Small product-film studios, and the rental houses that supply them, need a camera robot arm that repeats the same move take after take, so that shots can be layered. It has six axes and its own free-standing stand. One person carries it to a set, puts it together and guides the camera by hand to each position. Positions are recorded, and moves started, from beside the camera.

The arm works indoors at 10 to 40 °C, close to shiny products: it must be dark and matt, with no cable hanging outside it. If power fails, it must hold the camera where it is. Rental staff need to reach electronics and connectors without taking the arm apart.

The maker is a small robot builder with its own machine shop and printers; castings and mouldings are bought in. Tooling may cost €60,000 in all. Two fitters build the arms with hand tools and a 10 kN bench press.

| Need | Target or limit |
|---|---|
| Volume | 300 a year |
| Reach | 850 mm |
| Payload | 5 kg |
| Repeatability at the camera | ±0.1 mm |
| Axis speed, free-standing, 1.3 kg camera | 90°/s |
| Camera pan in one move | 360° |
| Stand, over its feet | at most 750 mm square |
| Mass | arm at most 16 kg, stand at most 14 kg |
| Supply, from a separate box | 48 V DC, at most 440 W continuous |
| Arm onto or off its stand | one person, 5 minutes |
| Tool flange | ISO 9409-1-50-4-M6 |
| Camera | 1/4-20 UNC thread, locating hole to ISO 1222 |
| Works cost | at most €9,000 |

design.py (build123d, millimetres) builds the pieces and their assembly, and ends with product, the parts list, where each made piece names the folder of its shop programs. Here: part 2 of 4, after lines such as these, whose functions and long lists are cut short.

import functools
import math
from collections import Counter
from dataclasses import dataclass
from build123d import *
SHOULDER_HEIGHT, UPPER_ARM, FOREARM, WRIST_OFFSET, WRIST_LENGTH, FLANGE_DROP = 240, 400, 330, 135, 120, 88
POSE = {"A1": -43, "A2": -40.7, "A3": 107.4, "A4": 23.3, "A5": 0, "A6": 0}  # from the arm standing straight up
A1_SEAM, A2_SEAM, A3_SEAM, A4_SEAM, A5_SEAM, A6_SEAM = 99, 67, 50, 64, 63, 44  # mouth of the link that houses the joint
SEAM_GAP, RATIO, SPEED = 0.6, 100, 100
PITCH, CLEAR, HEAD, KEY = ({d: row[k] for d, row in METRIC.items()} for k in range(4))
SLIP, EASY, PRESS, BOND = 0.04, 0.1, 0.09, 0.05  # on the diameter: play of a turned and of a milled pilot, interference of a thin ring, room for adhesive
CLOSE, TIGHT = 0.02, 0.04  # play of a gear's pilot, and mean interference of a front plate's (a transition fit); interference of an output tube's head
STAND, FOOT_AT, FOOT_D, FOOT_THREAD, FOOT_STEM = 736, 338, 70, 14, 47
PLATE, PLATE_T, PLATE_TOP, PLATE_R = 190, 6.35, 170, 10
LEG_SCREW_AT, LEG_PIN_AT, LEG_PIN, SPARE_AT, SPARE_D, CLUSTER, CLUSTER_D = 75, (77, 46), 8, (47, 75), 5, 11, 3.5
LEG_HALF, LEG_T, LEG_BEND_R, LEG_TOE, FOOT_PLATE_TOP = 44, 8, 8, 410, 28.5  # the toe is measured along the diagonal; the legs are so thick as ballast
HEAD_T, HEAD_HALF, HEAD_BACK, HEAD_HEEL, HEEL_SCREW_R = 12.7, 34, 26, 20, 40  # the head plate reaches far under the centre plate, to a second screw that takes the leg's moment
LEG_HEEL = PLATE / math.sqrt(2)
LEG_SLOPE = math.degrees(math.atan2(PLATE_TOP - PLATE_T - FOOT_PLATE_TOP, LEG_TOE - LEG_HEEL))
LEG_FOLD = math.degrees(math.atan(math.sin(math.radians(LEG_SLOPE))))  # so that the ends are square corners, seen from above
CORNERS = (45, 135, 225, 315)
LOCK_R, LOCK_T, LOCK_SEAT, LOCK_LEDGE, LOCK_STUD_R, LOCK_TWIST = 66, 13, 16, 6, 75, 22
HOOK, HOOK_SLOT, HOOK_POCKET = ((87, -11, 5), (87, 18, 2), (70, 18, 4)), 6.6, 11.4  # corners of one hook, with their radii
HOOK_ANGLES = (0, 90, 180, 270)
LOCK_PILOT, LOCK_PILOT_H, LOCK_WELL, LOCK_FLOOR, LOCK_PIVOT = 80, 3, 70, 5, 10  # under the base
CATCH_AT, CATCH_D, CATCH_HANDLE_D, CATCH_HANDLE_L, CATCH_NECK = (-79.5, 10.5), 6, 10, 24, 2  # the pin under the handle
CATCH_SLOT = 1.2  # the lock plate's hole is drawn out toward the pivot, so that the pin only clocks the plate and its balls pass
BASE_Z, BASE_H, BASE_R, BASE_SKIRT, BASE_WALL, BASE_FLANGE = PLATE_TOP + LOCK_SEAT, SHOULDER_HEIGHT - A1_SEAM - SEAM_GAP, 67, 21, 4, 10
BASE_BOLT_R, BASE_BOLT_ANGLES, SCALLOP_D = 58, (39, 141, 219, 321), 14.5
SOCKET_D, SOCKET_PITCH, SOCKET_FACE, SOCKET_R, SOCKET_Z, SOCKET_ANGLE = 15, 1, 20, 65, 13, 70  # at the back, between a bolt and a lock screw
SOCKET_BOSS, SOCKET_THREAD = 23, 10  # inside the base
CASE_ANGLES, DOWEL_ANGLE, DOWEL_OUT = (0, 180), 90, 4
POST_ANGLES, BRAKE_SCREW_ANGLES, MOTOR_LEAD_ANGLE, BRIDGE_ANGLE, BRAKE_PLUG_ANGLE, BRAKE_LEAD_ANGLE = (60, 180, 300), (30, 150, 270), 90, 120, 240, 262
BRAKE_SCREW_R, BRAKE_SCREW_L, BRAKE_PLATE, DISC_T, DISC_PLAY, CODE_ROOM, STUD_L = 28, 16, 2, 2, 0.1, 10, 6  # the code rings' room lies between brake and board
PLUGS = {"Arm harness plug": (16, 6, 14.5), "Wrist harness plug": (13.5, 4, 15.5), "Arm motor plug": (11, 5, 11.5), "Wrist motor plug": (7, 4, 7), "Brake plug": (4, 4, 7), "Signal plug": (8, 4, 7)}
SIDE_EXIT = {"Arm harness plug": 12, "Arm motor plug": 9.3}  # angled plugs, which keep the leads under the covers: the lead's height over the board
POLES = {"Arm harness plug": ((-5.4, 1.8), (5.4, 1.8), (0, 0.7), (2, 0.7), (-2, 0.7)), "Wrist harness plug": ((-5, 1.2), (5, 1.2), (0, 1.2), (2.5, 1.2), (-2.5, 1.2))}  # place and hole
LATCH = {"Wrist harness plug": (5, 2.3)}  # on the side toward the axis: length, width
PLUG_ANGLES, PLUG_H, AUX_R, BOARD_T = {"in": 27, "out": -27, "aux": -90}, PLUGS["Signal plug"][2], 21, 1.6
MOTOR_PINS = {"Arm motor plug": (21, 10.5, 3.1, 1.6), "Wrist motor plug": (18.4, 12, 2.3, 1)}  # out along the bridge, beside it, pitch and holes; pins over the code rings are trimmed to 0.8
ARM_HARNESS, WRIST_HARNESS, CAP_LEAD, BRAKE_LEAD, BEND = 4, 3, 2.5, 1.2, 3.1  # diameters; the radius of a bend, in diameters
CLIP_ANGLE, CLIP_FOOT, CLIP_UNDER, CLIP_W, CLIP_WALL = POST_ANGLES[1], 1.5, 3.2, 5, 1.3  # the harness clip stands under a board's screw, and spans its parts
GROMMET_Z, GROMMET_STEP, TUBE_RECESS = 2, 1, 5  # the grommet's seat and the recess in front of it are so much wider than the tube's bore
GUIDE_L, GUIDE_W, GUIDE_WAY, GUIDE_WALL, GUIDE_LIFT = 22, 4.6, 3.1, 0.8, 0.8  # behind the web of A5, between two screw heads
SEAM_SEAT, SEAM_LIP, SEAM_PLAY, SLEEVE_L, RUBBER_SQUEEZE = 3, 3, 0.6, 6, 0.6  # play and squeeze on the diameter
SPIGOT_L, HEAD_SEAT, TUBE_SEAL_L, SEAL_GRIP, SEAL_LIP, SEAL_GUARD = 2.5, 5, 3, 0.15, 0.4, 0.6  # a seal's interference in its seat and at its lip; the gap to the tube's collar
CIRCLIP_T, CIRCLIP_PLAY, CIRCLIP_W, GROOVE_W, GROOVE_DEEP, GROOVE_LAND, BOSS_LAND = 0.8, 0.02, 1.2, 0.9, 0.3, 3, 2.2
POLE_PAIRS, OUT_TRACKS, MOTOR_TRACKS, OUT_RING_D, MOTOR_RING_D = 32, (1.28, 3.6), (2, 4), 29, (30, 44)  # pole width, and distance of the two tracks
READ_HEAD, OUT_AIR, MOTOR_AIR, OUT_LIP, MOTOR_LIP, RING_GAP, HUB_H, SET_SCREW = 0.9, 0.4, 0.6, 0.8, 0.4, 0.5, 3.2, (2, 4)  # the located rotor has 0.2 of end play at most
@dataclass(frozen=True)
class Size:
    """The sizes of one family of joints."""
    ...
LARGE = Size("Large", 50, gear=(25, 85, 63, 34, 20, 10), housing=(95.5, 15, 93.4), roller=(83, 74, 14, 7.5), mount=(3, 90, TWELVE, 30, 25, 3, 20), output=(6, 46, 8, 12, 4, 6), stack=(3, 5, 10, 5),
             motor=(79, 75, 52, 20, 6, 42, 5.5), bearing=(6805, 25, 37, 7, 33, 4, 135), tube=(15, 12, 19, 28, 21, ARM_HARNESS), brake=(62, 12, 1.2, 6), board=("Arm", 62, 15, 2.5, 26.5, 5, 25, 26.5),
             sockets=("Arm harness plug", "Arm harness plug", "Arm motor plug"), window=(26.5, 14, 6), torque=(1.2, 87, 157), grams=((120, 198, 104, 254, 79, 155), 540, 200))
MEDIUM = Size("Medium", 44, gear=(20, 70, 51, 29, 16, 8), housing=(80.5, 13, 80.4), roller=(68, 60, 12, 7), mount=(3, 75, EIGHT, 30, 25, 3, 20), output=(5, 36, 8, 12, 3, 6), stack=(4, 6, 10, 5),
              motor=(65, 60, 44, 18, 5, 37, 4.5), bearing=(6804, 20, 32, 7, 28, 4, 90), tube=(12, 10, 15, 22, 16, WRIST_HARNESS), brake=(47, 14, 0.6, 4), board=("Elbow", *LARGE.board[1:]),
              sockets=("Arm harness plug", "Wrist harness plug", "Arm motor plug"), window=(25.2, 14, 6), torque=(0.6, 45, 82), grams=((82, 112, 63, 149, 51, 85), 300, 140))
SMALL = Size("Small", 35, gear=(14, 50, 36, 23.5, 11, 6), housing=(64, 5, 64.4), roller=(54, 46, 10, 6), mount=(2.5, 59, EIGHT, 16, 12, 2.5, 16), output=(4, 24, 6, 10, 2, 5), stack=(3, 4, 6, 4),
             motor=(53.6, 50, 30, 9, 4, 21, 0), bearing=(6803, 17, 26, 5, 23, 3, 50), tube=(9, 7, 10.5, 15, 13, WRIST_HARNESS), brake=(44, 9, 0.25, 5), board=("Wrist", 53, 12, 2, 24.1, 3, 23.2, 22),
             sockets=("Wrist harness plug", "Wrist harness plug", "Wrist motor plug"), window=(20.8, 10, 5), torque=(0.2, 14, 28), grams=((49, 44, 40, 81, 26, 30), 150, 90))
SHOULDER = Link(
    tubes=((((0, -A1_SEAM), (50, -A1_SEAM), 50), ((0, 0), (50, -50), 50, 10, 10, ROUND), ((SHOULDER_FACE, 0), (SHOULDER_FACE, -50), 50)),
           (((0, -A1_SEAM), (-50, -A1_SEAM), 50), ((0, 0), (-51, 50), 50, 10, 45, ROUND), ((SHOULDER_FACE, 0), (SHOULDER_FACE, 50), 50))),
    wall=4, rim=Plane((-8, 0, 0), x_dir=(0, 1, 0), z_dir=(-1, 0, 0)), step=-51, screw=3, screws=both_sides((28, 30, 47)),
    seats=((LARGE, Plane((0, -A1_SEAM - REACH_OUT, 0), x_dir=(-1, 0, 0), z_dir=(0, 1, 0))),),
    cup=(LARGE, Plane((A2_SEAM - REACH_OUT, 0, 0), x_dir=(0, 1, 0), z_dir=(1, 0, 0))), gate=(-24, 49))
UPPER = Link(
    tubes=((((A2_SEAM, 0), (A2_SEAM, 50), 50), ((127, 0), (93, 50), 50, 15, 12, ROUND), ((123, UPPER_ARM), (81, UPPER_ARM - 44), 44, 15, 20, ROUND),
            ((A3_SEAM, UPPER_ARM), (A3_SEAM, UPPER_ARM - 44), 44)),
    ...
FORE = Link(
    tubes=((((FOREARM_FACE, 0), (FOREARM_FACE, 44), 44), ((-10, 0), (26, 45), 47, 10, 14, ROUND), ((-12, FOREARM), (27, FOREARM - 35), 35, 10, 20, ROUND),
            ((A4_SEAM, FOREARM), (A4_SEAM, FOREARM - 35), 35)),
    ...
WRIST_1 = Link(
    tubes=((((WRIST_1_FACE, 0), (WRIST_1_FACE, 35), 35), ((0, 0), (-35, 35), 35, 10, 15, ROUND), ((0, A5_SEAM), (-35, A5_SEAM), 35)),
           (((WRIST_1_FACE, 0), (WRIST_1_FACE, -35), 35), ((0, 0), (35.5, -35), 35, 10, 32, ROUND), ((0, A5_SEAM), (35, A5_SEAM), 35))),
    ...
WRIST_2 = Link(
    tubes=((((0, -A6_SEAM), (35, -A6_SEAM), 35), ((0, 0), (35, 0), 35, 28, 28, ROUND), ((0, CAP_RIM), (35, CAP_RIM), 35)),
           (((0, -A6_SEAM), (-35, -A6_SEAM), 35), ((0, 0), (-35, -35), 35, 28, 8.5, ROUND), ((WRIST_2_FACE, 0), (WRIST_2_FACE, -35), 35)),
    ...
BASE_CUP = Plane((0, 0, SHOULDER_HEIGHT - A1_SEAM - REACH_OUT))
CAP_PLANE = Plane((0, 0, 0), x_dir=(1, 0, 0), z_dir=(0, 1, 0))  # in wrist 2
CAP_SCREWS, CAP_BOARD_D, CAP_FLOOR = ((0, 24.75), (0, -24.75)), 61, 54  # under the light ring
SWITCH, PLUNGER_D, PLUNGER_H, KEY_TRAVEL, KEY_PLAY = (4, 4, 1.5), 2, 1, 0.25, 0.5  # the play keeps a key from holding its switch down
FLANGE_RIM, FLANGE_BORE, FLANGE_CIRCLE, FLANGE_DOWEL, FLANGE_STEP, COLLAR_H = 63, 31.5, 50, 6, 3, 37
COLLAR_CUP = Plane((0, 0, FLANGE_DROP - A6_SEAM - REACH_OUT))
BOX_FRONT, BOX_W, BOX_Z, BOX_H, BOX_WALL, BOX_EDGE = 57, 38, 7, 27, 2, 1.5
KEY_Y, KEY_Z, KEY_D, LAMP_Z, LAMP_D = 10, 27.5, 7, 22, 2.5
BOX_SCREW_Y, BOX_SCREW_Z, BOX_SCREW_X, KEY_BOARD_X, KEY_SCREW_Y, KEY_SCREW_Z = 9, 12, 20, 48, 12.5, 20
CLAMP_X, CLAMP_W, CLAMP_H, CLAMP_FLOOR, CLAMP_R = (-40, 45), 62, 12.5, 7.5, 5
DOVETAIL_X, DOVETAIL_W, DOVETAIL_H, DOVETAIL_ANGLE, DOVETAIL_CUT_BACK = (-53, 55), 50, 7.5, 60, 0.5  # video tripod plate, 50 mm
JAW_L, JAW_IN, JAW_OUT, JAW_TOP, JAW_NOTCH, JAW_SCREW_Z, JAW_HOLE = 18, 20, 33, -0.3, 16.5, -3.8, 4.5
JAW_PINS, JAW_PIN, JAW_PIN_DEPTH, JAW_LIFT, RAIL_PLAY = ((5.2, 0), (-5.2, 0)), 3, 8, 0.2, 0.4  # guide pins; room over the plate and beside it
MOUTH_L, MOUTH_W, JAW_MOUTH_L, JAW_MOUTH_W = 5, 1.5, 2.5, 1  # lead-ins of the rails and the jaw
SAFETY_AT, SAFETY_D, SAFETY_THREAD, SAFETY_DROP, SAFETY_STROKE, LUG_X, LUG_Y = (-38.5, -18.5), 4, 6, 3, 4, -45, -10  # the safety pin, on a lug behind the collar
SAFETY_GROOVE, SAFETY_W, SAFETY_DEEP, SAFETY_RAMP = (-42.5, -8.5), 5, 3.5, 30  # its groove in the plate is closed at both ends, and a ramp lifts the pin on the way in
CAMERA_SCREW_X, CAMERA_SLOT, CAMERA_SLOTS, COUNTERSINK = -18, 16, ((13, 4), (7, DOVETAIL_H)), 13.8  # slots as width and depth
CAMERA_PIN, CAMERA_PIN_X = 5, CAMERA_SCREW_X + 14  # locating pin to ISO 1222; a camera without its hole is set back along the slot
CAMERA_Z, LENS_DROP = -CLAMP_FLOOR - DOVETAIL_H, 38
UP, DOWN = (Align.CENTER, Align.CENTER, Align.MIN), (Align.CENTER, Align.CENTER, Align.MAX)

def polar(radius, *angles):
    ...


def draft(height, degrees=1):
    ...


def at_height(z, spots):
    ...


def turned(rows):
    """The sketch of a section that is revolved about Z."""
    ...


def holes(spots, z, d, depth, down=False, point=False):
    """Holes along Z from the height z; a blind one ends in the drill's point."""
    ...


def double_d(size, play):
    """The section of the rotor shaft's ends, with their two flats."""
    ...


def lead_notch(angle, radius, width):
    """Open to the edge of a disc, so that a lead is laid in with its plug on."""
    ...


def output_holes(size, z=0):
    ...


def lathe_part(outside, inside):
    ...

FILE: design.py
def make_harness_clip(s):
    """Holds the harness on the joint's axis, so that no twist or pull reaches its plug; its sleeved end is snapped in and laced. z = 0 is the top of the board."""
    foot, head, bend = polar(s.post_r, CLIP_ANGLE), HEAD[s.post] + 0.4, BEND * s.cable_d
    angled = s.out_plug in SIDE_EXIT  # then the harness is held down in the board's opening, and bends away out of the clip
    under, way = s.clip_h - PLUG_H + CLIP_UNDER, PLUG_ANGLES["in"] * angled
    with BuildPart() as clip:
        with BuildSketch(Plane.XY.offset(under)):
            SlotCenterPoint(Vector(*foot[0]) / 2, foot[0], CLIP_W)
        extrude(amount=s.clip_h - under)
        with Locations((0, 0, s.clip_h)):
            Cylinder(s.cable_d / 2 + CLIP_WALL + 0.5, s.clip_h - (-BOARD_T if angled else under), align=DOWN)
        with Locations(*foot):
            Cylinder(HEAD[s.post] / 2 + CLIP_WALL, s.clip_h, align=UP)
        with BuildSketch(Plane.XY.offset(-BOARD_T)):  # a spigot in the board's opening keeps it from turning
            Circle(s.board_hole / 2 - 0.15)
            Circle(s.board_hole / 2 - 0.15 - CLIP_WALL, mode=Mode.SUBTRACT)
            Polygon((0, 0), *polar(2 * s.board_hole, CLIP_ANGLE - 70, CLIP_ANGLE + 70), align=None, mode=Mode.INTERSECT)
        extrude(amount=BOARD_T + s.clip_h)
        with BuildSketch(Plane.XY.offset(-BOARD_T)):
            Circle(s.cable_d / 2)
            Rectangle(10, 0.7 * s.cable_d, rotation=way, align=(Align.MIN, Align.CENTER))
        extrude(amount=BOARD_T + s.clip_h, mode=Mode.SUBTRACT)
        if angled:
            with BuildSketch(Plane.XY.offset(BOARD_T).rotated((0, 0, way))):
                Rectangle(10, s.cable_d + 0.2, align=(Align.MIN, Align.CENTER))
            extrude(amount=bend, mode=Mode.SUBTRACT)
        holes(foot, CLIP_FOOT, head, s.clip_h)
        holes(foot, 0, CLEAR[s.post], CLIP_FOOT)
        if s.post_r + HEAD[s.post] / 2 + CLIP_WALL > s.board_d / 2:  # it passes the link's seat with the board, so the screw's pocket is open at the edge
            with Locations(Rot(0, 0, CLIP_ANGLE) * Pos(s.post_r, 0, CLIP_FOOT)):
                Box(head, 2 * head, s.clip_h, align=(Align.MIN, Align.CENTER, Align.MIN), mode=Mode.SUBTRACT)
            Cylinder(s.board_d / 2, 3 * s.clip_h, mode=Mode.INTERSECT)
    return clip.part


GUIDE_R = BEND * WRIST_HARNESS
GUIDE_Z = GROMMET_Z - GUIDE_R  # of the harness, after its bend


def make_harness_guide():
    """Bonded in the mouth of A5's tube, it turns the harness along the web, and shields it from the screw heads and from the edge of A6's board."""
    back, outer, inner = GUIDE_Z - GUIDE_WAY / 2 - GUIDE_WALL, GUIDE_R + GUIDE_WAY / 2, GUIDE_R - GUIDE_WAY / 2
    with BuildPart() as guide:
        revolve(turned([(0, back), (SMALL.recess_d - EASY, back, 0.5), (SMALL.recess_d - EASY, GROMMET_Z, 0.3), (0, GROMMET_Z)]), Axis.Z)
        with Locations((0, 0, back)):
            Box(GUIDE_L, GUIDE_W, -SMALL.web - GUIDE_LIFT - back, align=(Align.MIN, Align.CENTER, Align.MIN))
        with BuildSketch(Plane.XZ):
            with Locations((GUIDE_R, GROMMET_Z)):
                Circle(outer)
                Rectangle(GUIDE_L, outer, align=(Align.MIN, Align.MAX))
                Circle(inner, mode=Mode.SUBTRACT)
            with Locations((SMALL.recess_d / 2 - 1.5, 1.5 - SMALL.web)):  # the saddle inside the bend ends blunt
                Rectangle(GUIDE_L, 3, align=(Align.MIN, Align.MAX))
        extrude(amount=GUIDE_WAY / 2, both=True, mode=Mode.SUBTRACT)
    return guide.part


def board_notches(s):
    """The leads of motor and brake come up through them, to their sockets on top: angle, radius and width."""
    return (MOTOR_LEAD_ANGLE, s.post_r, s.lead_d + 1), (BRAKE_LEAD_ANGLE, s.brake_lead_r, BRAKE_LEAD + 1)


def make_drive_board(s):
    with BuildPart() as board:
        Cylinder(s.board_d / 2, BOARD_T, align=UP)
        Hole(s.board_hole / 2)
        holes(polar(s.post_r, *POST_ANGLES), 0, s.post + 0.2, BOARD_T)
        for use, plug in (("in", s.in_plug), ("out", s.out_plug)):
            with Locations(Rot(0, 0, PLUG_ANGLES[use])):
                for along, drill in POLES[plug]:
                    holes([(s.plug_r, along)], 0, drill, BOARD_T)
        out, beside, pitch, drill = MOTOR_PINS[s.motor_plug]
        with Locations(Rot(0, 0, BRIDGE_ANGLE)):
            holes([(out + k * pitch, beside) for k in (-1, 0, 1)], 0, drill, BOARD_T)
        for notch in board_notches(s):
            extrude(lead_notch(*notch), BOARD_T, mode=Mode.SUBTRACT)
    return board.part


def make_cap_board():
    with BuildPart() as board:
        Cylinder(CAP_BOARD_D / 2, BOARD_T, align=UP)
        holes(CAP_SCREWS, 0, 2.2, BOARD_T)
    return board.part


# Seen from the front of the controller; the tab carries the plug down between the two bosses.
KEY_BOARD = [(-16, 31.5), (-16, 16.5), (-5, 16.5), (-5, 9.5), (5, 9.5), (5, 16.5), (16, 16.5), (16, 31.5)]
KEY_SCREWS, KEY_BOARD_HOLE = [(side * KEY_SCREW_Y, KEY_SCREW_Z) for side in (1, -1)], 2.4


def make_key_board():
    with BuildPart() as board:
        with BuildSketch() as sketch:
            Polygon(*KEY_BOARD, align=None)
            fillet(sketch.vertices(), 1)
        extrude(amount=BOARD_T)
        holes(KEY_SCREWS, 0, KEY_BOARD_HOLE, BOARD_T)
    return board.part


# ---- Bought units of a cartridge
# The gears are catalogue component sets: circular splines of 85, 70 and 50 on their own circles of sunk screws (75, 62 and 44), and cups 34, 29 and 23.5 long.
# Their maker builds them into housings to this drawing, as its stock units are wider than the arm's barrels; the screws into the link pass outside the spline.
def ring(outside, inside, start, end):
    with BuildPart() as part:
        revolve(turned([(inside, start), (outside, start), (outside, end), (inside, end)]), Axis.Z)
    return part.part


def make_roller_outer_ring(s):
    return ring(s.roller_d, s.inner_d + 0.4, 1.5, s.roller_w)


def make_roller_inner_ring(s):
    """The flexspline's cup lies inside it, on its floor."""
    recess = s.cup_d + 3
    with BuildPart() as inner:
        revolve(turned([(s.head_d, 0, 0.3), (s.inner_d, 0, 0.5), (s.inner_d, s.roller_w), (recess, s.roller_w), (recess, s.output_t), (s.cup_bore, s.output_t),
                        (s.cup_bore, HEAD_SEAT), (s.head_d, HEAD_SEAT)]), Axis.Z)
        holes(polar(s.out_circle / 2, *s.out_angles), 0, s.out_screw, s.output_t)
        holes(polar(s.out_circle / 2, 0), 0, s.out_dowel - 0.02, 5)
    return inner.part

def make_gear_housing(s):
    flange, skirt, clear = s.gear_l - s.gear_flange, s.cup_d + 4, s.inner_d + 1
    with BuildPart() as housing:
        revolve(lathe_part([(s.roller_d, s.roller_w), (s.roller_d, flange), (s.flange_d, flange, 0.3), (s.flange_d, s.gear_l, 0.3)],
                           [(clear, s.roller_w), (clear, s.cam - 8), (skirt, s.cam - 6), (skirt, s.cam), (s.spline_d, s.cam), (s.spline_d, s.gear_l, 0.3)]), Axis.Z)
        holes(polar(s.circle / 2, *s.mount_angles, *CASE_ANGLES), flange, CLEAR[s.screw], s.gear_flange)
        holes(polar(s.circle / 2, DOWEL_ANGLE), flange, s.dowel + 0.02, s.gear_flange)
    return housing.part


def make_circular_spline(s):
    return ring(s.spline_d, s.cup_d + 0.3, s.cam, s.wave_end)


def make_flexspline(s):
    boss, base = min(s.cup_d * 0.65, s.out_circle - s.out_screw - 0.5), s.output_t
    with BuildPart() as cup:
        revolve(turned([(s.cup_bore, base), (boss, base), (boss, base + 1.5), (s.cup_d, base + 1.5), (s.cup_d, s.wave_end), (s.cup_d - 1.6, s.wave_end),
                        (s.cup_d - 1.6, base + 2.3), (boss, base + 2.3), (boss, base + 4), (s.cup_bore, base + 4)]), Axis.Z)
    return cup.part


def make_wave_generator(s):
    with BuildPart() as cam:
        with BuildSketch(Plane.XY.offset(s.wave_end)):
            Ellipse(s.cup_d / 2 - 0.9, s.cup_d / 2 - 1.5)
            add(double_d(s, 0), mode=Mode.SUBTRACT)
        extrude(amount=-s.teeth)
    return cam.part


def snap_ring(outside, inside, start):
    with BuildPart() as clip:
        add(ring(outside, inside, start, start + CIRCLIP_T))
        Box(3, outside, 2 * start, align=(Align.CENTER, Align.MIN, Align.MIN), mode=Mode.SUBTRACT)
    return clip.part


def make_retaining_ring(s):
    """It takes the wave generator's thrust away from its shoulder; its gap lies over a flat."""
    return snap_ring(s.end_d + 2 * CIRCLIP_W, s.end_d - 2 * GROOVE_DEEP, s.cam - CIRCLIP_T)


def make_journal_ring(s):
    """With the bore ring it locates the front bearing both ways, so that no thrust moves the rotor toward its read head."""
    return snap_ring(s.journal + 2 * CIRCLIP_W, s.journal - 2 * GROOVE_DEEP, s.front - CIRCLIP_T)


def make_bore_ring(s):
    return snap_ring(s.bearing_d + 2 * GROOVE_DEEP, s.bearing_d - 2 * CIRCLIP_W, s.front + s.bearing_w)


def make_stator(s):
    start, head_out, head_in = s.stack_end - s.stack_l, s.stator_d - 4, s.stator_bore + 2
    with BuildPart() as stator:
        revolve(lathe_part([(head_out, start - s.winding, 1), (head_out, start), (s.stator_d, start), (s.stator_d, s.stack_end), (head_out, s.stack_end), (head_out, s.stack_end + s.winding, 1)],
                           [(head_in, start - s.winding, 1), (head_in, start), (s.stator_bore, start), (s.stator_bore, s.stack_end), (head_in, s.stack_end), (head_in, s.stack_end + s.winding, 1)]), Axis.Z)
    return stator.part


def make_magnet_rotor(s):
    return ring(s.stator_bore - 1, s.magnet_bore, s.magnet, s.magnet + s.magnet_l)


def make_inner_race(s):
    return ring(s.race_d, s.journal, 0, s.bearing_w)


def make_outer_race(s):
    bore = s.race_d + 0.45
    with BuildPart() as race:
        revolve(turned([(bore, 0), (s.bearing_d, 0, 0.3), (s.bearing_d, s.bearing_w, 0.3), (bore, s.bearing_w)]), Axis.Z)
    return race.part


def make_shaft_seal(s):
    lip, case, end = s.journal - SEAL_LIP, s.seal_d + SEAL_GRIP, s.seal_w
    with BuildPart() as seal:
        revolve(turned([(case, 0), (case, end), (lip + 2, end), (lip, 1), (lip, 0.6), (lip + 2.4, 0.6), (lip + 3.4, end - 1), (s.seal_d - 1.6, end - 1), (s.seal_d - 1.6, 0)]), Axis.Z)
    return seal.part


def make_wave_spring(s):
    return ring(s.bearing_d - 0.3, s.bearing_d - 3, 0, 1)


def make_tube_seal(s):
    """A steel-cased seal of the narrow G series, pressed into the gear end of the rotor shaft: it keeps the grease from passing between shaft and output tube."""
    lip, case, end = s.tube_d - SEAL_LIP, s.tube_seal_d + SEAL_GRIP, TUBE_SEAL_L
    with BuildPart() as seal:
        revolve(turned([(case, 0), (case, end), (lip + 1.6, end), (lip, 1), (lip, 0.6), (lip + 1.6, 0.6), (lip + 2.4, end - 1), (s.tube_seal_d - 1.4, end - 1), (s.tube_seal_d - 1.4, 0)]), Axis.Z)
    return seal.part


def make_support_bush(s):
    """In the other end, it carries the output tube under the code rings."""
    return ring(s.sleeve_d + CLOSE, s.tube_d + 2 * SLIP, -SLEEVE_L, 0)


def make_grommet(s):
    """The harness's clamp on the output side: squeezed by its seat in the tube, it grips the sleeved wires, so that beyond it nothing twists or pulls."""
    return ring(s.grommet_d + RUBBER_SQUEEZE, s.cable_d - RUBBER_SQUEEZE, 0, SLEEVE_L)


def disc_d(s):
    return 2 * s.post_r - 5 if s.wide_brake else s.brake_d - 5


def make_brake(s):
    """Fixed plate, room for the disc, and armature with magnet, drawn released. A wide one is screwed down through its outer pole, which is tapped for the board's posts."""
    hub, room, slot = s.end_d + 6, disc_d(s) + 1, BRAKE_PLATE + DISC_T + 2 * DISC_PLAY
    flange = [(s.brake_d, 0)] if s.wide_brake else [(s.board_d - 0.2, 0), (s.board_d - 0.2, BRAKE_PLATE), (s.brake_d, BRAKE_PLATE)]
    with BuildPart() as brake:
        revolve(turned([(hub, 0), *flange, (s.brake_d, s.brake_l, 0.5), (hub, s.brake_l), (hub, slot), (room, slot), (room, BRAKE_PLATE), (hub, BRAKE_PLATE)]), Axis.Z)
        holes(polar(*s.brake_holes), 0, CLEAR[s.post], s.brake_l)
        if s.wide_brake:
            holes(polar(s.post_r, *POST_ANGLES), s.brake_l, s.post, STUD_L + 1, down=True)
        extrude(lead_notch(MOTOR_LEAD_ANGLE, min(s.post_r, s.window_r + 1.3), s.lead_d + 0.6), s.brake_l, mode=Mode.SUBTRACT)
    return brake.part


def make_brake_disc(s):
    """Its hub slides on the shaft's flats."""
    hub, face = s.end_d + 5, BRAKE_PLATE + DISC_PLAY
    with BuildPart() as disc:
        revolve(turned([(0, 1), (hub, 1), (hub, face), (disc_d(s), face), (disc_d(s), face + DISC_T), (hub, face + DISC_T), (hub, 8), (0, 8)]), Axis.Z)
        extrude(double_d(s, SLIP), 10, mode=Mode.SUBTRACT)
    return disc.part


def make_motor_code_ring(s):
    """z = 0 is the end of the shaft, on which its lip stops."""
    (inside, outside), top = MOTOR_RING_D, s.board_z - READ_HEAD - MOTOR_AIR - s.shaft_end
    with BuildPart() as code:
        revolve(turned([(s.shaft_bore, -HUB_H), (outside, -HUB_H), (outside, top), (inside, top), (inside, MOTOR_LIP), (s.shaft_bore, MOTOR_LIP)]), Axis.Z)
        extrude(double_d(s, CLOSE), -HUB_H, mode=Mode.SUBTRACT)
        with Locations(Plane.YZ):  # its set screw, and a way to that of the output ring
            holes([(0, -HUB_H / 2)], 0, SET_SCREW[0], outside)
            holes([(0, s.tube_end - HUB_H / 2 - s.shaft_end)], 0, CLEAR[SET_SCREW[0]], outside)
    return code.part


def make_output_code_ring(s):
    """z = 0 is the end of the tube, on which its lip stops."""
    with BuildPart() as code:
        revolve(turned([(s.tube_d + CLOSE, -HUB_H), (OUT_RING_D, -HUB_H), (OUT_RING_D, OUT_LIP), (s.tube_bore, OUT_LIP), (s.tube_bore, 0), (s.tube_d + CLOSE, 0)]), Axis.Z)
        with Locations(Plane.YZ):
            holes([(0, -HUB_H / 2)], 0, SET_SCREW[0], OUT_RING_D)
    return code.part


def make_standoff(s):
    with BuildPart() as post:
        with BuildSketch():
            RegularPolygon(s.post_af / 2, 6, major_radius=False, rotation=30)
        extrude(amount=s.post_l)
        Cylinder(s.post / 2, STUD_L, align=DOWN)
        holes([(0, 0)], s.post_l, s.post, STUD_L, down=True)
    return post.part


def make_plug(name):
    length, width, high = PLUGS[name]
    with BuildPart() as plug:
        Box(width, length, 0.6 * high, align=UP)
        Box(width - 0.6, length - 0.6, high, align=UP)
        with Locations((width / 2 - 0.5, 0, 0)):
            Box(1, length / 4, high - 1, align=UP)
        if name in LATCH:
            with Locations((0, 0, CLIP_UNDER)):
                Box(width / 2 + LATCH[name][1], LATCH[name][0], high - 1 - CLIP_UNDER, align=(Align.MAX, Align.CENTER, Align.MIN))
    return plug.part


def make_switch():
    with BuildPart() as switch:
        Box(SWITCH[0], SWITCH[1], SWITCH[2] - KEY_TRAVEL - 0.1, align=UP)
        holes([(0, 0)], SWITCH[2] - PLUNGER_H - KEY_TRAVEL, PLUNGER_D + SLIP, SWITCH[2])
    return switch.part


def make_switch_plunger():
    with BuildPart() as plunger:
        with Locations((0, 0, SWITCH[2])):
            Cylinder(PLUNGER_D / 2, PLUNGER_H, align=DOWN)
    return plunger.part


# ================================================================ Tool end
def collar_rows():
    d, cup, top = 2 * SMALL.radius, COLLAR_CUP.origin.Z, FLANGE_DROP - A6_SEAM - SEAM_GAP - SEAM_SEAT
    return ([(FLANGE_RIM, 0, 0.5), (FLANGE_RIM, FLANGE_STEP), (d, FLANGE_STEP, 1), (d, COLLAR_H, 0.3), (SMALL.seam_d + PRESS, COLLAR_H), (SMALL.seam_d + PRESS, top, 0.4)],
            [(FLANGE_BORE, 0, 0.5), (FLANGE_BORE, cup - SMALL.web), (SMALL.head_d + SLIP, cup - SMALL.web), (SMALL.head_d + SLIP, cup, 0.5), (SMALL.roller_d + 2, cup), (SMALL.roller_d + 2, top, 0.5)])


FLANGE_SCREWS, FLANGE_PIN = polar(FLANGE_CIRCLE / 2, *CORNERS), polar(FLANGE_CIRCLE / 2, 180)
FLANGE_THREAD_DEPTH, FLANGE_PIN_DEPTH, BOX_ACCESS, BOX_HOLE, BOX_CABLE = 12, 7, 7, 3.2, 8


def make_tool_collar():
    with BuildPart() as collar:
        revolve(lathe_part(*collar_rows()), Axis.Z)
        output_holes(SMALL, COLLAR_CUP.origin.Z)
        holes(FLANGE_SCREWS, 0, 6, FLANGE_THREAD_DEPTH)
        holes(FLANGE_SCREWS, 0, 6 - PITCH[6], FLANGE_THREAD_DEPTH + 3, point=True)
        holes(FLANGE_PIN, 0, FLANGE_DOWEL + 0.02, FLANGE_PIN_DEPTH, point=True)
        with Locations(Pos(0, 0, BOX_SCREW_Z) * Rot(0, 90, 0)):  # the controller's screws, reached from behind, and its cable
            spots = [(0, side * BOX_SCREW_Y) for side in (1, -1)]
            holes(spots, BOX_SCREW_X, BOX_ACCESS, 70, down=True)
            holes(spots, 0, BOX_HOLE, 40)
            holes([(0, 0)], 0, BOX_CABLE, 40)
    return collar.part


def flange_ring_rows():
    top = FLANGE_DROP - A6_SEAM - SEAM_GAP
    return [(2 * SMALL.radius, COLLAR_H, 0.3), (2 * SMALL.radius, top, 0.3)], [(SMALL.seam_d, COLLAR_H, 0.3), (SMALL.seam_d, top, 0.3)]


def make_flange_ring():
    with BuildPart() as part:
        revolve(lathe_part(*flange_ring_rows()), Axis.Z)
    return part.part


def make_controller_box():
    inner = BOX_FRONT - BOX_WALL
    with BuildPart() as box:
        with Locations((BOX_FRONT, 0, BOX_Z)):
            Box(40, BOX_W, BOX_H, align=(Align.MAX, Align.CENTER, Align.MIN))
        fillet(box.edges().filter_by(Axis.X), BOX_EDGE)
        chamfer(box.faces().sort_by(Axis.X)[-1].edges(), 0.8)
        with Locations((inner, 0, BOX_Z + BOX_WALL)):
            Box(40, BOX_W - 2 * BOX_WALL, BOX_H - 2 * BOX_WALL, align=(Align.MAX, Align.CENTER, Align.MIN), mode=Mode.SUBTRACT)
        with BuildSketch(Plane.YZ.offset(inner)):  # bosses for the screws from the collar
            with Locations(*[(side * BOX_SCREW_Y, BOX_SCREW_Z - 0.5) for side in (1, -1)]):
                RectangleRounded(6.6, 7.6, 1.5)
        extrude(amount=-30)
        with BuildSketch(Plane.YZ.offset(inner)):  # posts for the board
            with Locations(*KEY_SCREWS):
                Circle(2.5)
        extrude(amount=KEY_BOARD_X + BOARD_T - inner)
        Cylinder(SMALL.radius, 60, align=UP, mode=Mode.SUBTRACT)
        with Locations(Plane.YZ.location):
            holes([(side * KEY_Y, KEY_Z) for side in (1, -1)], inner, KEY_D + 0.5, BOX_WALL)
            holes([(0, LAMP_Z)], inner, LAMP_D, BOX_WALL)
            holes(KEY_SCREWS, KEY_BOARD_X, 1.7, 7.5)
            holes([(side * BOX_SCREW_Y, BOX_SCREW_Z) for side in (1, -1)], 30, 2.3, 14)
    return box.part


def dovetail(play=0.0, deep=DOVETAIL_H):
    """The plate's section across X, with its wide side at z = 0."""
    half, lean = DOVETAIL_W / 2 + play, deep / math.tan(math.radians(DOVETAIL_ANGLE))
    with BuildSketch(Plane.YZ) as section:
        Polygon((-half, 0), (-half + lean, -deep), (half - lean, -deep), (half, 0), align=None)
    return section.sketch


def mouth(x, way, side, corner, length, width):
    """The line in plan along which a flank opens toward its end at x; corner is the flank's distance from the middle."""
    return Vector(x - way * length, side * corner), Vector(x, side * (corner + width))


def mouth_cut(start, end, floor):
    """What a dovetail cutter takes along that line."""
    way, side, lean = (end - start).normalized(), math.copysign(1, start.Y), draft(DOVETAIL_H, 90 - DOVETAIL_ANGLE)
    outward = Vector(-way.Y, way.X) * math.copysign(1, way.X) * side
    with BuildPart() as cut:
        with BuildSketch(Plane(start + Vector(0, 0, floor), x_dir=outward, z_dir=outward.cross(Vector(0, 0, 1)))):
            Polygon((-10, 0), (-10, -DOVETAIL_H), (-lean, -DOVETAIL_H), (0, 0), align=None)
        extrude(amount=(end - start).length + 5, dir=way)
    return cut.part


JAW_CORNER = DOVETAIL_W / 2 + draft(JAW_LIFT, 90 - DOVETAIL_ANGLE)
RAIL_MOUTHS = [mouth(x, way, side, DOVETAIL_W / 2 + RAIL_PLAY * (side < 0), MOUTH_L, MOUTH_W) for x, way, side in ((CLAMP_X[1], 1, 1), (CLAMP_X[1], 1, -1), (CLAMP_X[0], -1, 1), (LUG_X, -1, -1))]
JAW_MOUTHS = [mouth(way * JAW_L / 2, way, -1, JAW_CORNER, JAW_MOUTH_L, JAW_MOUTH_W) for way in (1, -1)]


def clamp_outline():
    """With the lug for the safety pin and the notch for the jaw."""
    (back, front), half, notch = CLAMP_X, CLAMP_W / 2, JAW_L / 2 + 0.1
    return rounded_polygon([(front, half, CLAMP_R), (back, half, CLAMP_R), (back, LUG_Y, 2.5), (LUG_X, LUG_Y, 2), (LUG_X, -half, 3), (-notch, -half, 0), (-notch, -JAW_NOTCH, 2.5),
                            (notch, -JAW_NOTCH, 2.5), (notch, -half, 0), (front, -half, CLAMP_R)])


def make_clamp():
    with BuildPart() as clamp:
        extrude(clamp_outline(), CLAMP_H, dir=(0, 0, -1))
        revolve(turned([(0, 0), (FLANGE_BORE - SLIP, 0), (FLANGE_BORE - SLIP, FLANGE_STEP, 0.5), (0, FLANGE_STEP)]), Axis.Z)
        extrude(dovetail(RAIL_PLAY / 2).moved(Pos(0, -RAIL_PLAY / 2, -CLAMP_FLOOR)), 60, both=True, mode=Mode.SUBTRACT)
        for line in RAIL_MOUTHS:
            add(mouth_cut(*line, -CLAMP_FLOOR), mode=Mode.SUBTRACT)
        holes([SAFETY_AT], 0, SAFETY_THREAD, CLAMP_FLOOR, down=True)
        with Locations(*[Pos(x, y, -CLAMP_FLOOR) * Rot(180, 0, 0) for x, y in FLANGE_SCREWS]):
            CounterSinkHole(CLEAR[6] / 2, COUNTERSINK / 2, CLAMP_FLOOR, 90)
        holes(FLANGE_PIN, 0, FLANGE_DOWEL - 0.02, CLAMP_FLOOR, down=True)
        with Locations(Pos(0, -JAW_NOTCH, JAW_SCREW_Z) * Rot(-90, 0, 0)):
            holes([(0, 0)], 0, 4, 10)
            holes([(0, 0)], 0, 4 - PITCH[4], 13, point=True)
            holes(JAW_PINS, -1, JAW_PIN - 0.02, JAW_PIN_DEPTH + 2, point=True)
    return clamp.part


def make_clamp_jaw():
    with BuildPart() as jaw:
        with Locations((0, -JAW_IN, JAW_TOP)):
            Box(JAW_L, JAW_OUT - JAW_IN, CLAMP_H + JAW_TOP, align=(Align.CENTER, Align.MAX, Align.MAX))
        extrude(dovetail(draft(JAW_LIFT, 90 - DOVETAIL_ANGLE)).moved(Pos(0, 0, JAW_LIFT - CLAMP_FLOOR)), 60, both=True, mode=Mode.SUBTRACT)
        for line in JAW_MOUTHS:
            add(mouth_cut(*line, JAW_LIFT - CLAMP_FLOOR), mode=Mode.SUBTRACT)
        with Locations(Pos(0, -JAW_OUT, JAW_SCREW_Z) * Rot(-90, 0, 0)):
            holes([(0, 0)], 0, JAW_HOLE, JAW_OUT)
            holes(JAW_PINS, 0, JAW_PIN + EASY, JAW_OUT)
    return jaw.part


def make_dovetail_plate():
    (back, front), ramp = DOVETAIL_X, draft(SAFETY_DEEP, 90 - SAFETY_RAMP)
    with BuildPart() as plate:
        extrude(dovetail().moved(Pos(back, 0, 0)), front - back, dir=(1, 0, 0))
        Box(200, DOVETAIL_W - 2 * DOVETAIL_CUT_BACK, 20, mode=Mode.INTERSECT)  # the sharp edges are cut back
        for width, depth in CAMERA_SLOTS:
            with BuildSketch():
                with Locations((CAMERA_SCREW_X - CAMERA_SLOT / 2, 0)):
                    SlotCenterToCenter(CAMERA_SLOT, width)
            extrude(amount=-depth, mode=Mode.SUBTRACT)
        holes([(CAMERA_PIN_X, 0)], 0, CAMERA_PIN - 0.02, DOVETAIL_H, down=True)
        with BuildSketch():
            SlotCenterPoint((sum(SAFETY_GROOVE) / 2, SAFETY_AT[1]), (SAFETY_GROOVE[1], SAFETY_AT[1]), SAFETY_W)
        extrude(amount=-SAFETY_DEEP, mode=Mode.SUBTRACT)
        with BuildSketch(Plane.XZ.offset(-SAFETY_AT[1])):  # the ramp, with a chamfer mill's round ends
            Polygon((back, 0), (back, -SAFETY_DEEP), (back + ramp, 0), align=None)
        extrude(amount=SAFETY_D / 2, both=True, mode=Mode.SUBTRACT)
        with Locations(*[(back, SAFETY_AT[1] + side * SAFETY_D / 2) for side in (1, -1)]):
            Cone(0, ramp, SAFETY_DEEP, align=DOWN, mode=Mode.SUBTRACT)
    return plate.part


def make_jaw_spring():
    return ring(JAW_PIN + 0.8, JAW_PIN + 0.2, 0, JAW_IN - JAW_NOTCH)


def make_safety_pin_body():
    with BuildPart() as body:
        with BuildSketch():
            RegularPolygon(4, 6, major_radius=False)
        extrude(amount=8)
        Cylinder(SAFETY_THREAD / 2, CLAMP_FLOOR - 0.5, align=DOWN)
        Hole(SAFETY_D / 2 + SLIP)
    return body.part


def make_safety_pin():
    tip = -CLAMP_FLOOR - SAFETY_DROP
    with BuildPart() as pin:
        revolve(turned([(0, tip), (SAFETY_D, tip, 0.5), (SAFETY_D, 8), (8, 8), (8, 13), (12, 15), (12, 19, 1), (0, 19)]), Axis.Z)
    return pin.part


def make_wing_screw():
    """Its neck sets the wings clear of the collar and the camera."""
    length, neck, span, high = 25, 22, 24, 12
    with BuildPart() as screw:
        revolve(turned([(0, -length), (4, -length, 0.4), (4, 0), (7, 0, 0.3), (7, neck + high, 0.5), (0, neck + high)]), Axis.Z)
        with BuildSketch(Plane.XZ):
            with Locations((0, neck + high / 2 + 0.5)):
                RectangleRounded(span, high, 4)
        extrude(amount=2, both=True)
    return screw.part


def make_camera_body():
    """A full-frame mirrorless camera, upside down: z = 0 is its base plate."""
    back, front, left, right, high = -42, 1, -53, 77, 73
    with BuildPart() as camera:
        with BuildSketch() as plan:
            Polygon((back, left), (front, left), (front, 43), (21, 46), (21, right), (back, right), align=None)
            for corner, radius in (((back, left), 5), ((front, left), 7), ((front, 43), 4), ((21, 46), 10), ((21, right), 17), ((back, right), 5)):
                fillet(plan.vertices().sort_by_distance((*corner, 0))[0], radius)
        extrude(amount=-high)
        fillet(camera.edges().group_by(Axis.Z)[-1], 2)
        with BuildSketch(Plane.XY.offset(-high + 19)):  # the grip swells toward the shutter button
            with Locations((-11, 60)):
                RectangleRounded(54, 28, 12)
        for z, length, width, x in ((-high + 10, 73, 36, -9), (-high + 2, 74, 36, -9), (-high - 3, 58, 27, -11)):
            with BuildSketch(Plane.XY.offset(z)):
                with Locations((x, 60)):
                    RectangleRounded(length, width, 12)
        loft()
        for z, length, width in ((-high + 2, 42, 48), (-high - 15, 28, 26)):  # viewfinder
            with BuildSketch(Plane.XY.offset(z)):
                with Locations((-28, 0)):
                    RectangleRounded(length, width, 6)
        loft()
        with BuildSketch(Plane.YZ.offset(back)):  # screen
            with Locations((-6, -29)):
                RectangleRounded(86, 54, 4)
        extrude(amount=-5)
        for x, y, d, tall in ((-18, 36, 19, 11), (-27, 64, 18, 10), (12, 58, 14, 10)):  # dials and shutter button
            with Locations((x, y, -high + 1)):
                Cylinder(d / 2, tall, align=DOWN)
        with Locations(Pos(-2, right, -high + 7) * Rot(90, 0, 0), Pos(-18, left, -high + 7) * Rot(90, 0, 0)):  # strap lugs
            Cylinder(4.5, 8)
        with Locations(Pos(front, 0, -LENS_DROP) * Rot(0, 90, 0)):  # lens mount and its release
            Cylinder(32, 4, align=UP)
            with Locations((-20, 33, 0)):
                Cylinder(4.5, 3, align=UP)
        with Locations((back + 3, 42, 0)):  # the screen's hinge
            Cylinder(9, 60, align=DOWN)
        with BuildSketch():  # battery door
            with Locations((-10, 56)):
                RectangleRounded(50, 30, 9)
                RectangleRounded(48.6, 28.6, 8.3, mode=Mode.SUBTRACT)
                Rectangle(12, 3)
        extrude(amount=-0.7, mode=Mode.SUBTRACT)
        with BuildSketch(Plane.XZ.offset(-right - 3)):  # card door
            with Locations((-17, -29)):
                Rectangle(0.8, 54)
            with Locations((-31, -34)):
                Rectangle(5, 12)
        extrude(amount=3.7, mode=Mode.SUBTRACT)
        holes([(CAMERA_SCREW_X, 0)], 0, 6.35, 7, down=True)
        holes([(CAMERA_PIN_X, 0)], 0, CAMERA_PIN + EASY, 5.5, down=True)
    return camera.part


LENS_FRONT = 96


def make_lens():
    with BuildPart() as lens:
        revolve(turned([(0, 0), (62, 0), (62, 16), (68, 20), (68, 24), (75, 25), (75, 34), (73.5, 34), (73.5, 35), (75, 35), (75, 57), (74, 57), (74, 58), (80, 61), (80, 83), (78.5, 83),
                        (78.5, 84), (80, 84), (80, 91), (75, 91), (75, 93), (77, 93), (77, LENS_FRONT), (72, LENS_FRONT), (72, 93), (56, 92), (52, 87), (0, 87)]), Axis.Z)
        with Locations((0, 0, 63)):  # ribs of the focus ring
            with PolarLocations(40, 60):
                Box(1, 1.6, 19, align=UP, mode=Mode.SUBTRACT)
        with Locations((0, 0, 26)):  # ribs of the aperture ring
            with PolarLocations(37.5, 60):
                Box(0.8, 1.4, 7, align=UP, mode=Mode.SUBTRACT)
        with Locations(Rot(0, 0, 125) * Pos(36.5, 0, 46)):  # focus switch
            Box(4, 14, 8)
    return lens.part


def make_front_glass():
    with BuildPart() as glass:
        with BuildSketch(Plane.XZ):
            with BuildLine():
                Polyline((0, 4), (0, 0), (25, 0), (25, 0.5))
                RadiusArc((25, 0.5), (0, 4), -91)
            make_face()
        revolve(axis=Axis.Z)
    return glass.part


# ================================================================ Stand and quick lock
def square(x, y):
    return [(a * x, b * y) for a in (1, -1) for b in (1, -1)]


CLUSTER_HOLES = [(x + a, y + b) for x, y in square(*LEG_PIN_AT) for a, b in square(CLUSTER / 2, CLUSTER / 2)]


def make_centre_plate():
    with BuildPart() as plate:
        with BuildSketch():
            RectangleRounded(PLATE, PLATE, PLATE_R)
        extrude(amount=PLATE_T)
        for spots, d in ((square(LEG_SCREW_AT, LEG_SCREW_AT), CLEAR[8]), (square(*LEG_PIN_AT), LEG_PIN + 0.2), (CLUSTER_HOLES, CLUSTER_D), (square(*SPARE_AT), SPARE_D),
                         (polar(LOCK_STUD_R, *HOOK_ANGLES), 6), ([(0, 0)], LOCK_PIVOT - 0.02), ([CATCH_AT], CATCH_D + EASY)):
            holes(spots, 0, d, PLATE_T)
        with Locations(*at_height(PLATE_T, polar(HEEL_SCREW_R, *CORNERS))):
            CounterSinkHole(CLEAR[6] / 2, COUNTERSINK / 2, PLATE_T, 90)
    return plate.part


# The leg lies along its ridge. Each wing is a parallelogram that starts where the bend ends.
LEG_ROUND = (LEG_BEND_R + LEG_T) * math.sin(math.radians(LEG_FOLD))  # half the bend's width
LEG_WING = (LEG_HALF - LEG_ROUND) / math.cos(math.radians(LEG_FOLD))
LEG_SHORT = 2.5  # keeps the heel clear of the centre plate
LEG_LENGTH = (LEG_TOE - LEG_HEEL) / math.cos(math.radians(LEG_SLOPE)) - LEG_SHORT
LEG_SWEEP = (LEG_HALF - LEG_ROUND) * math.cos(math.radians(LEG_SLOPE))


def make_leg():
    """The bend's axis is X; the heel is at x = 0."""
    with BuildPart() as leg:
        with BuildSketch(Plane.XZ.rotated((-LEG_FOLD, 0, 0))):
            with Locations((0, LEG_BEND_R)):
                Rectangle(LEG_LENGTH, LEG_T, align=(Align.MIN, Align.MIN))
        revolve(axis=Axis.X, revolution_arc=2 * LEG_FOLD)
        for side in (1, -1):
            with BuildSketch(Plane.XY.rotated((-side * LEG_FOLD, 0, 0)).offset(LEG_BEND_R)):
                Polygon(*[(0, 0), (LEG_LENGTH, 0), (LEG_LENGTH - LEG_SWEEP, side * LEG_WING), (-LEG_SWEEP, side * LEG_WING)][::side], align=None)
            extrude(amount=LEG_T)
    return leg.part


def rounded_polygon(corners):
    """Corners are x, y and radius."""
    with BuildSketch() as sketch:
        Polygon(*[c[:2] for c in corners], align=None)
        for x, y, radius in corners:
            if radius:
                fillet(sketch.vertices().sort_by_distance((x, y, 0))[0], radius)
    return sketch.sketch


FOOT_X = FOOT_AT * math.sqrt(2)


def foot_plate_outline():
    """X runs along the diagonal; the leg's toe is welded into the notch."""
    tip, wing = STAND / math.sqrt(2), LEG_TOE - LEG_HALF + 1
    return rounded_polygon([(tip, 0, 8), (tip - LEG_HALF, LEG_HALF, 10), (wing, LEG_HALF, 0), (wing, LEG_HALF - 1, 0), (LEG_TOE, 0, 3),
                            (wing, 1 - LEG_HALF, 0), (wing, -LEG_HALF, 0), (tip - LEG_HALF, -LEG_HALF, 10)])


def make_foot_plate():
    with BuildPart() as plate:
        extrude(foot_plate_outline(), PLATE_T)
        holes([(FOOT_X, 0)], 0, FOOT_THREAD, PLATE_T)
    return plate.part


HEAD_SCREW, HEEL_SCREW = [(LEG_SCREW_AT * math.sqrt(2), 0)], [(HEEL_SCREW_R, 0)]
HEAD_PINS = [(sum(LEG_PIN_AT) / math.sqrt(2), side * (LEG_PIN_AT[0] - LEG_PIN_AT[1]) / math.sqrt(2)) for side in (1, -1)]  # one for two opposite legs, one for the other two

def head_plate_outline():
    tip = LEG_HEEL + LEG_SHORT * math.cos(math.radians(LEG_SLOPE)) - 2 * LEG_T * math.sin(math.radians(LEG_FOLD))  # the leg's square-cut heel leans in under the centre plate
    return rounded_polygon([(tip, 0, PLATE_R + 2), (tip - HEAD_HALF, HEAD_HALF, 5), (HEAD_BACK, HEAD_HEEL, 8), (HEAD_BACK, -HEAD_HEEL, 8), (tip - HEAD_HALF, -HEAD_HALF, 5)])


def make_head_plate():
    with BuildPart() as plate:
        extrude(head_plate_outline(), HEAD_T)
        holes(HEAD_SCREW, 0, 8, HEAD_T)
        holes(HEEL_SCREW, 0, 6, HEAD_T)
        holes(HEAD_PINS, 0, LEG_PIN - 0.02, HEAD_T)
    return plate.part


def make_levelling_foot():
    with BuildPart() as foot:
        revolve(turned([(0, 0), (FOOT_D, 0), (FOOT_D, 2), (FOOT_D - 22, 8), (28, 13), (FOOT_THREAD, 13), (FOOT_THREAD, FOOT_STEM, 1), (0, FOOT_STEM)]), Axis.Z)
    return foot.part


def lock_outline():
    """Four hooks round the disc that holds the base's bolts."""
    with BuildSketch() as sketch:
        add(rounded_polygon([(*tuple(Vector(x, y).rotate(Axis.Z, angle))[:2], radius) for angle in HOOK_ANGLES for x, y, radius in HOOK]))
        Circle(LOCK_R)
    return sketch.sketch


def make_lock_plate():
    with BuildPart() as plate:
        extrude(lock_outline(), LOCK_T)
        top = LOCK_SEAT + LOCK_PILOT_H
        revolve(turned([(0, 0), (2 * LOCK_R, 0), (2 * LOCK_R, LOCK_SEAT), (LOCK_PILOT - SLIP, LOCK_SEAT), (LOCK_PILOT - SLIP, top, 0.5), (0, top)]), Axis.Z)
        holes([(0, 0)], LOCK_FLOOR, LOCK_WELL, top)
        for width, floor in ((HOOK_SLOT, 0), (HOOK_POCKET, LOCK_LEDGE)):
            with BuildSketch(Plane.XY.offset(floor)):
                for angle in HOOK_ANGLES:
                    SlotArc(Edge.make_circle(LOCK_STUD_R, start_angle=angle, end_angle=angle + LOCK_TWIST), width)
            extrude(amount=top, mode=Mode.SUBTRACT)
        holes(polar(BASE_BOLT_R, *BASE_BOLT_ANGLES), 0, 8, LOCK_SEAT)
        holes([(0, 0)], 0, LOCK_PIVOT + 0.03, LOCK_FLOOR)
        with BuildSketch():
            with Locations(CATCH_AT):
                SlotCenterToCenter(CATCH_SLOT, CATCH_D + EASY)
        extrude(amount=LOCK_T, mode=Mode.SUBTRACT)
    return plate.part


def make_lock_catch():
    """A detent pin through lock plate and centre plate: it clocks the arm, and keeps it from turning out of its hooks while the screws are slack. z = 0 is the top of the lock plate."""
    grip, ball = LOCK_T + PLATE_T, 1.2
    with BuildPart() as catch:
        revolve(turned([(0, -grip - 5), (CATCH_D, -grip - 5, 1), (CATCH_D, 0), (CATCH_D + 2, 0), (CATCH_D + 2, CATCH_NECK + CATCH_HANDLE_D / 2), (0, CATCH_NECK + CATCH_HANDLE_D / 2)]), Axis.Z)
        with Locations(Pos(0, 0, CATCH_NECK + CATCH_HANDLE_D / 2) * Rot(0, 90, 0)):
            Cylinder(CATCH_HANDLE_D / 2, CATCH_HANDLE_L)
        chamfer(catch.edges().filter_by(GeomType.CIRCLE).filter_by(lambda edge: abs(edge.radius - CATCH_HANDLE_D / 2) < 1e-6), 0.5)
        with Locations(*[(side * (CATCH_D / 2 + 0.5 - ball), 0, -grip - ball) for side in (1, -1)]):
            Sphere(ball)
    return catch.part


def make_base_socket():
    with BuildPart() as socket:
        revolve(turned([(0, -SOCKET_THREAD), (SOCKET_D, -SOCKET_THREAD), (SOCKET_D, 0), (18, 0), (18, 3, 0.5), (12, 3), (12, -6), (0, -6)]), Axis.Z)
    return socket.part


# ================================================================ Standard parts
def hex_socket(key, z, depth):
    with BuildSketch(Plane.XY.offset(z - depth)) as sketch:
        RegularPolygon(key / 2, 6, major_radius=False)
    return sketch.sketch


def make_cap_screw(d, length):
    with BuildPart() as screw:
        revolve(turned([(0, -length), (d, -length, min(0.12 * d, 0.6)), (d, 0), (HEAD[d], 0), (HEAD[d], d, 0.1 * d), (0, d)]), Axis.Z)
        extrude(hex_socket(KEY[d], d, 0.55 * d), d, mode=Mode.SUBTRACT)
    return screw.part


def make_countersunk_screw(d, length):
    with BuildPart() as screw:
        revolve(turned([(0, -length), (d, -length, 0.6), (d, -0.62 * d), (2.24 * d, 0), (0, 0)]), Axis.Z)
        extrude(hex_socket(4, 0, 0.44 * d), d, mode=Mode.SUBTRACT)
    return screw.part


def make_set_screw(d, length):
    with BuildPart() as screw:
        revolve(turned([(0, -length), (d, -length, 0.12 * d), (d, 0), (0, 0)]), Axis.Z)
        extrude(hex_socket(0.45 * d, 0, 0.75 * d), d, mode=Mode.SUBTRACT)
    return screw.part


def make_tapping_screw(d, length):
    with BuildPart() as screw:
        revolve(turned([(0, -length), (0.2 * d, -length), (d, 0.8 * d - length), (d, 0), (1.9 * d, 0), (1.9 * d, 0.48 * d), (1.25 * d, 0.83 * d), (0, 0.83 * d)]), Axis.Z)
        with Locations((0, 0, 0.38 * d)):
            Box(d, 0.5, d, align=UP, mode=Mode.SUBTRACT)
            Box(0.5, d, d, align=UP, mode=Mode.SUBTRACT)
    return screw.part


def make_thumb_screw(d, length, head, high):
    with BuildPart() as screw:
        revolve(turned([(0, -length), (d, -length, 0.4), (d, 0), (head, 0, 0.5), (head, high, 0.5), (0, high)]), Axis.Z)
        with PolarLocations(head / 2, 16):
            Cylinder(0.5, high, align=UP, mode=Mode.SUBTRACT)
    return screw.part


def make_camera_screw():
    with BuildPart() as screw:
        add(make_thumb_screw(6.35, 8, 12, 3.5))
        with Locations((0, 0, 1.7)):  # slot for a coin
            Box(14, 1.8, 2, align=UP, mode=Mode.SUBTRACT)
    return screw.part


def make_dowel(d, length):
    with BuildPart() as dowel:
        revolve(turned([(0, 0), (d, 0, 0.1 * d), (d, length, 0.1 * d), (0, length)]), Axis.Z)
    return dowel.part


def make_thin_nut():
    with BuildPart() as nut:
        with BuildSketch():
            RegularPolygon(10.5, 6, major_radius=False)
        extrude(amount=7)
        revolve(turned([(FOOT_THREAD, 0), (21, 0), (24.4, 1.35), (24.4, 5.65), (21, 7), (FOOT_THREAD, 7)]), Axis.Z, mode=Mode.INTERSECT)
    return nut.part


# ================================================================ Where everything stands, and how it goes together
def chain():
    """The frames of base, links and flange in the pose."""
    upright = Plane.XZ.location  # a link's Y runs along it, its X along the joints that it carries
    base = Pos(0, 0, BASE_Z)
    shoulder = base * Pos(0, 0, SHOULDER_HEIGHT) * Rot(0, 0, POSE["A1"]) * upright
    upper = shoulder * Rot(POSE["A2"], 0, 0)
    fore = upper * Pos(0, UPPER_ARM, 0) * Rot(POSE["A3"], 0, 0)
    wrist_1 = fore * Pos(WRIST_OFFSET, FOREARM, 0) * Rot(POSE["A4"], 0, 0)
    wrist_2 = wrist_1 * Pos(0, WRIST_LENGTH, 0) * Rot(0, POSE["A5"], 0) * Plane((0, 0, 0), x_dir=(0, 1, 0), z_dir=(-1, 0, 0)).location
    tool = wrist_2 * CAP_PLANE.location * Pos(0, 0, -FLANGE_DROP) * Rot(0, 0, POSE["A6"])
    return base, shoulder, upper, fore, wrist_1, wrist_2, tool


AT_BASE, AT_SHOULDER, AT_UPPER, AT_FORE, AT_WRIST_1, AT_WRIST_2, AT_TOOL = chain()
AT_CAP, AT_LOCK, AT_BOX = AT_WRIST_2 * CAP_PLANE.location, Pos(0, 0, PLATE_TOP), AT_TOOL * Plane.YZ.location
FLIP = Rot(180, 0, 0)


@dataclass(frozen=True)
class Axle:
    """A joint: its cartridge, the body that houses it and the body on its output."""
    size: Size
    case: str
    at: Location
    output: str
    output_at: Location


AXLES = {"A1": Axle(LARGE, "shoulder", AT_SHOULDER * SHOULDER.seats[0][1].location, "frame", AT_BASE * BASE_CUP.location),
         "A2": Axle(LARGE, "upper arm", AT_UPPER * UPPER.seats[0][1].location, "shoulder", AT_SHOULDER * SHOULDER.cup[1].location),
         "A3": Axle(MEDIUM, "upper arm", AT_UPPER * UPPER.seats[1][1].location, "forearm", AT_FORE * FORE.cup[1].location),
         "A4": Axle(SMALL, "forearm", AT_FORE * FORE.seats[0][1].location, "wrist 1", AT_WRIST_1 * WRIST_1.cup[1].location),
         "A5": Axle(SMALL, "wrist 1", AT_WRIST_1 * WRIST_1.seats[0][1].location, "wrist 2", AT_WRIST_2 * WRIST_2.cup[1].location),
         "A6": Axle(SMALL, "wrist 2", AT_WRIST_2 * WRIST_2.seats[0][1].location, "tool", AT_TOOL * COLLAR_CUP.location)}
PLACES, BODIES, JOINS, DRIVEN, SLIDES, STOPS = {}, {"frame": []}, [], {}, [], []


def copy(piece, body, at):
    """Notes one more copy of a piece, and gives its name."""
    PLACES.setdefault(piece, []).append(at)
    BODIES.setdefault(body, []).append(f"{piece}-{len(PLACES[piece])}")
    return BODIES[body][-1]


def copies(piece, body, at, spots, z=0, turn=Location()):
    return [copy(piece, body, at * Pos(x, y, z) * turn) for x, y in spots]


def spot(at, *point):
    return [round(v, 3) for v in (at * Pos(*point)).position]


def heading(at, *way):
    return [round(v, 6) for v in (at * Pos(*way)).position - at.position]


def put(what, at, way, travel, join=None, to=None):
    """A step of the order: what comes along the way of the frame at, and how it is joined to another copy."""
    what = [what] if isinstance(what, str) else what
    JOINS.extend([name, to, join] for name in what if join)
    return {"put": what, "from": heading(at, *way), "travel": travel}


def group(name, first, *steps):
    return {"group": name, "steps": [{"put": [first] if isinstance(first, str) else first}, *steps]}


PLUS_X, MINUS_X, MINUS_Y, PLUS_Z, MINUS_Z = (1, 0, 0), (-1, 0, 0), (0, -1, 0), (0, 0, 1), (0, 0, -1)


def plugs(joint):
    """The plugs on top of a drive board, each with its place there: the last drive serves the keys instead of another drive."""
    s = AXLES[joint].size
    rows = {"in": (s.in_plug, s.plug_r), **({"aux": ("Signal plug", AUX_R)} if joint == "A6" else {"out": (s.out_plug, s.plug_r)})}
    return {**{use: (name, Rot(0, 0, PLUG_ANGLES[use]) * Pos(radius, 0, s.board_top)) for use, (name, radius) in rows.items()},
            "motor": (s.motor_plug, Rot(0, 0, BRIDGE_ANGLE) * Pos(*MOTOR_PINS[s.motor_plug][:2], s.board_top) * Rot(0, 0, 90)),
            "brake": ("Brake plug", Rot(0, 0, BRAKE_PLUG_ANGLE) * Pos(s.brake_plug_r, 0, s.board_top))}
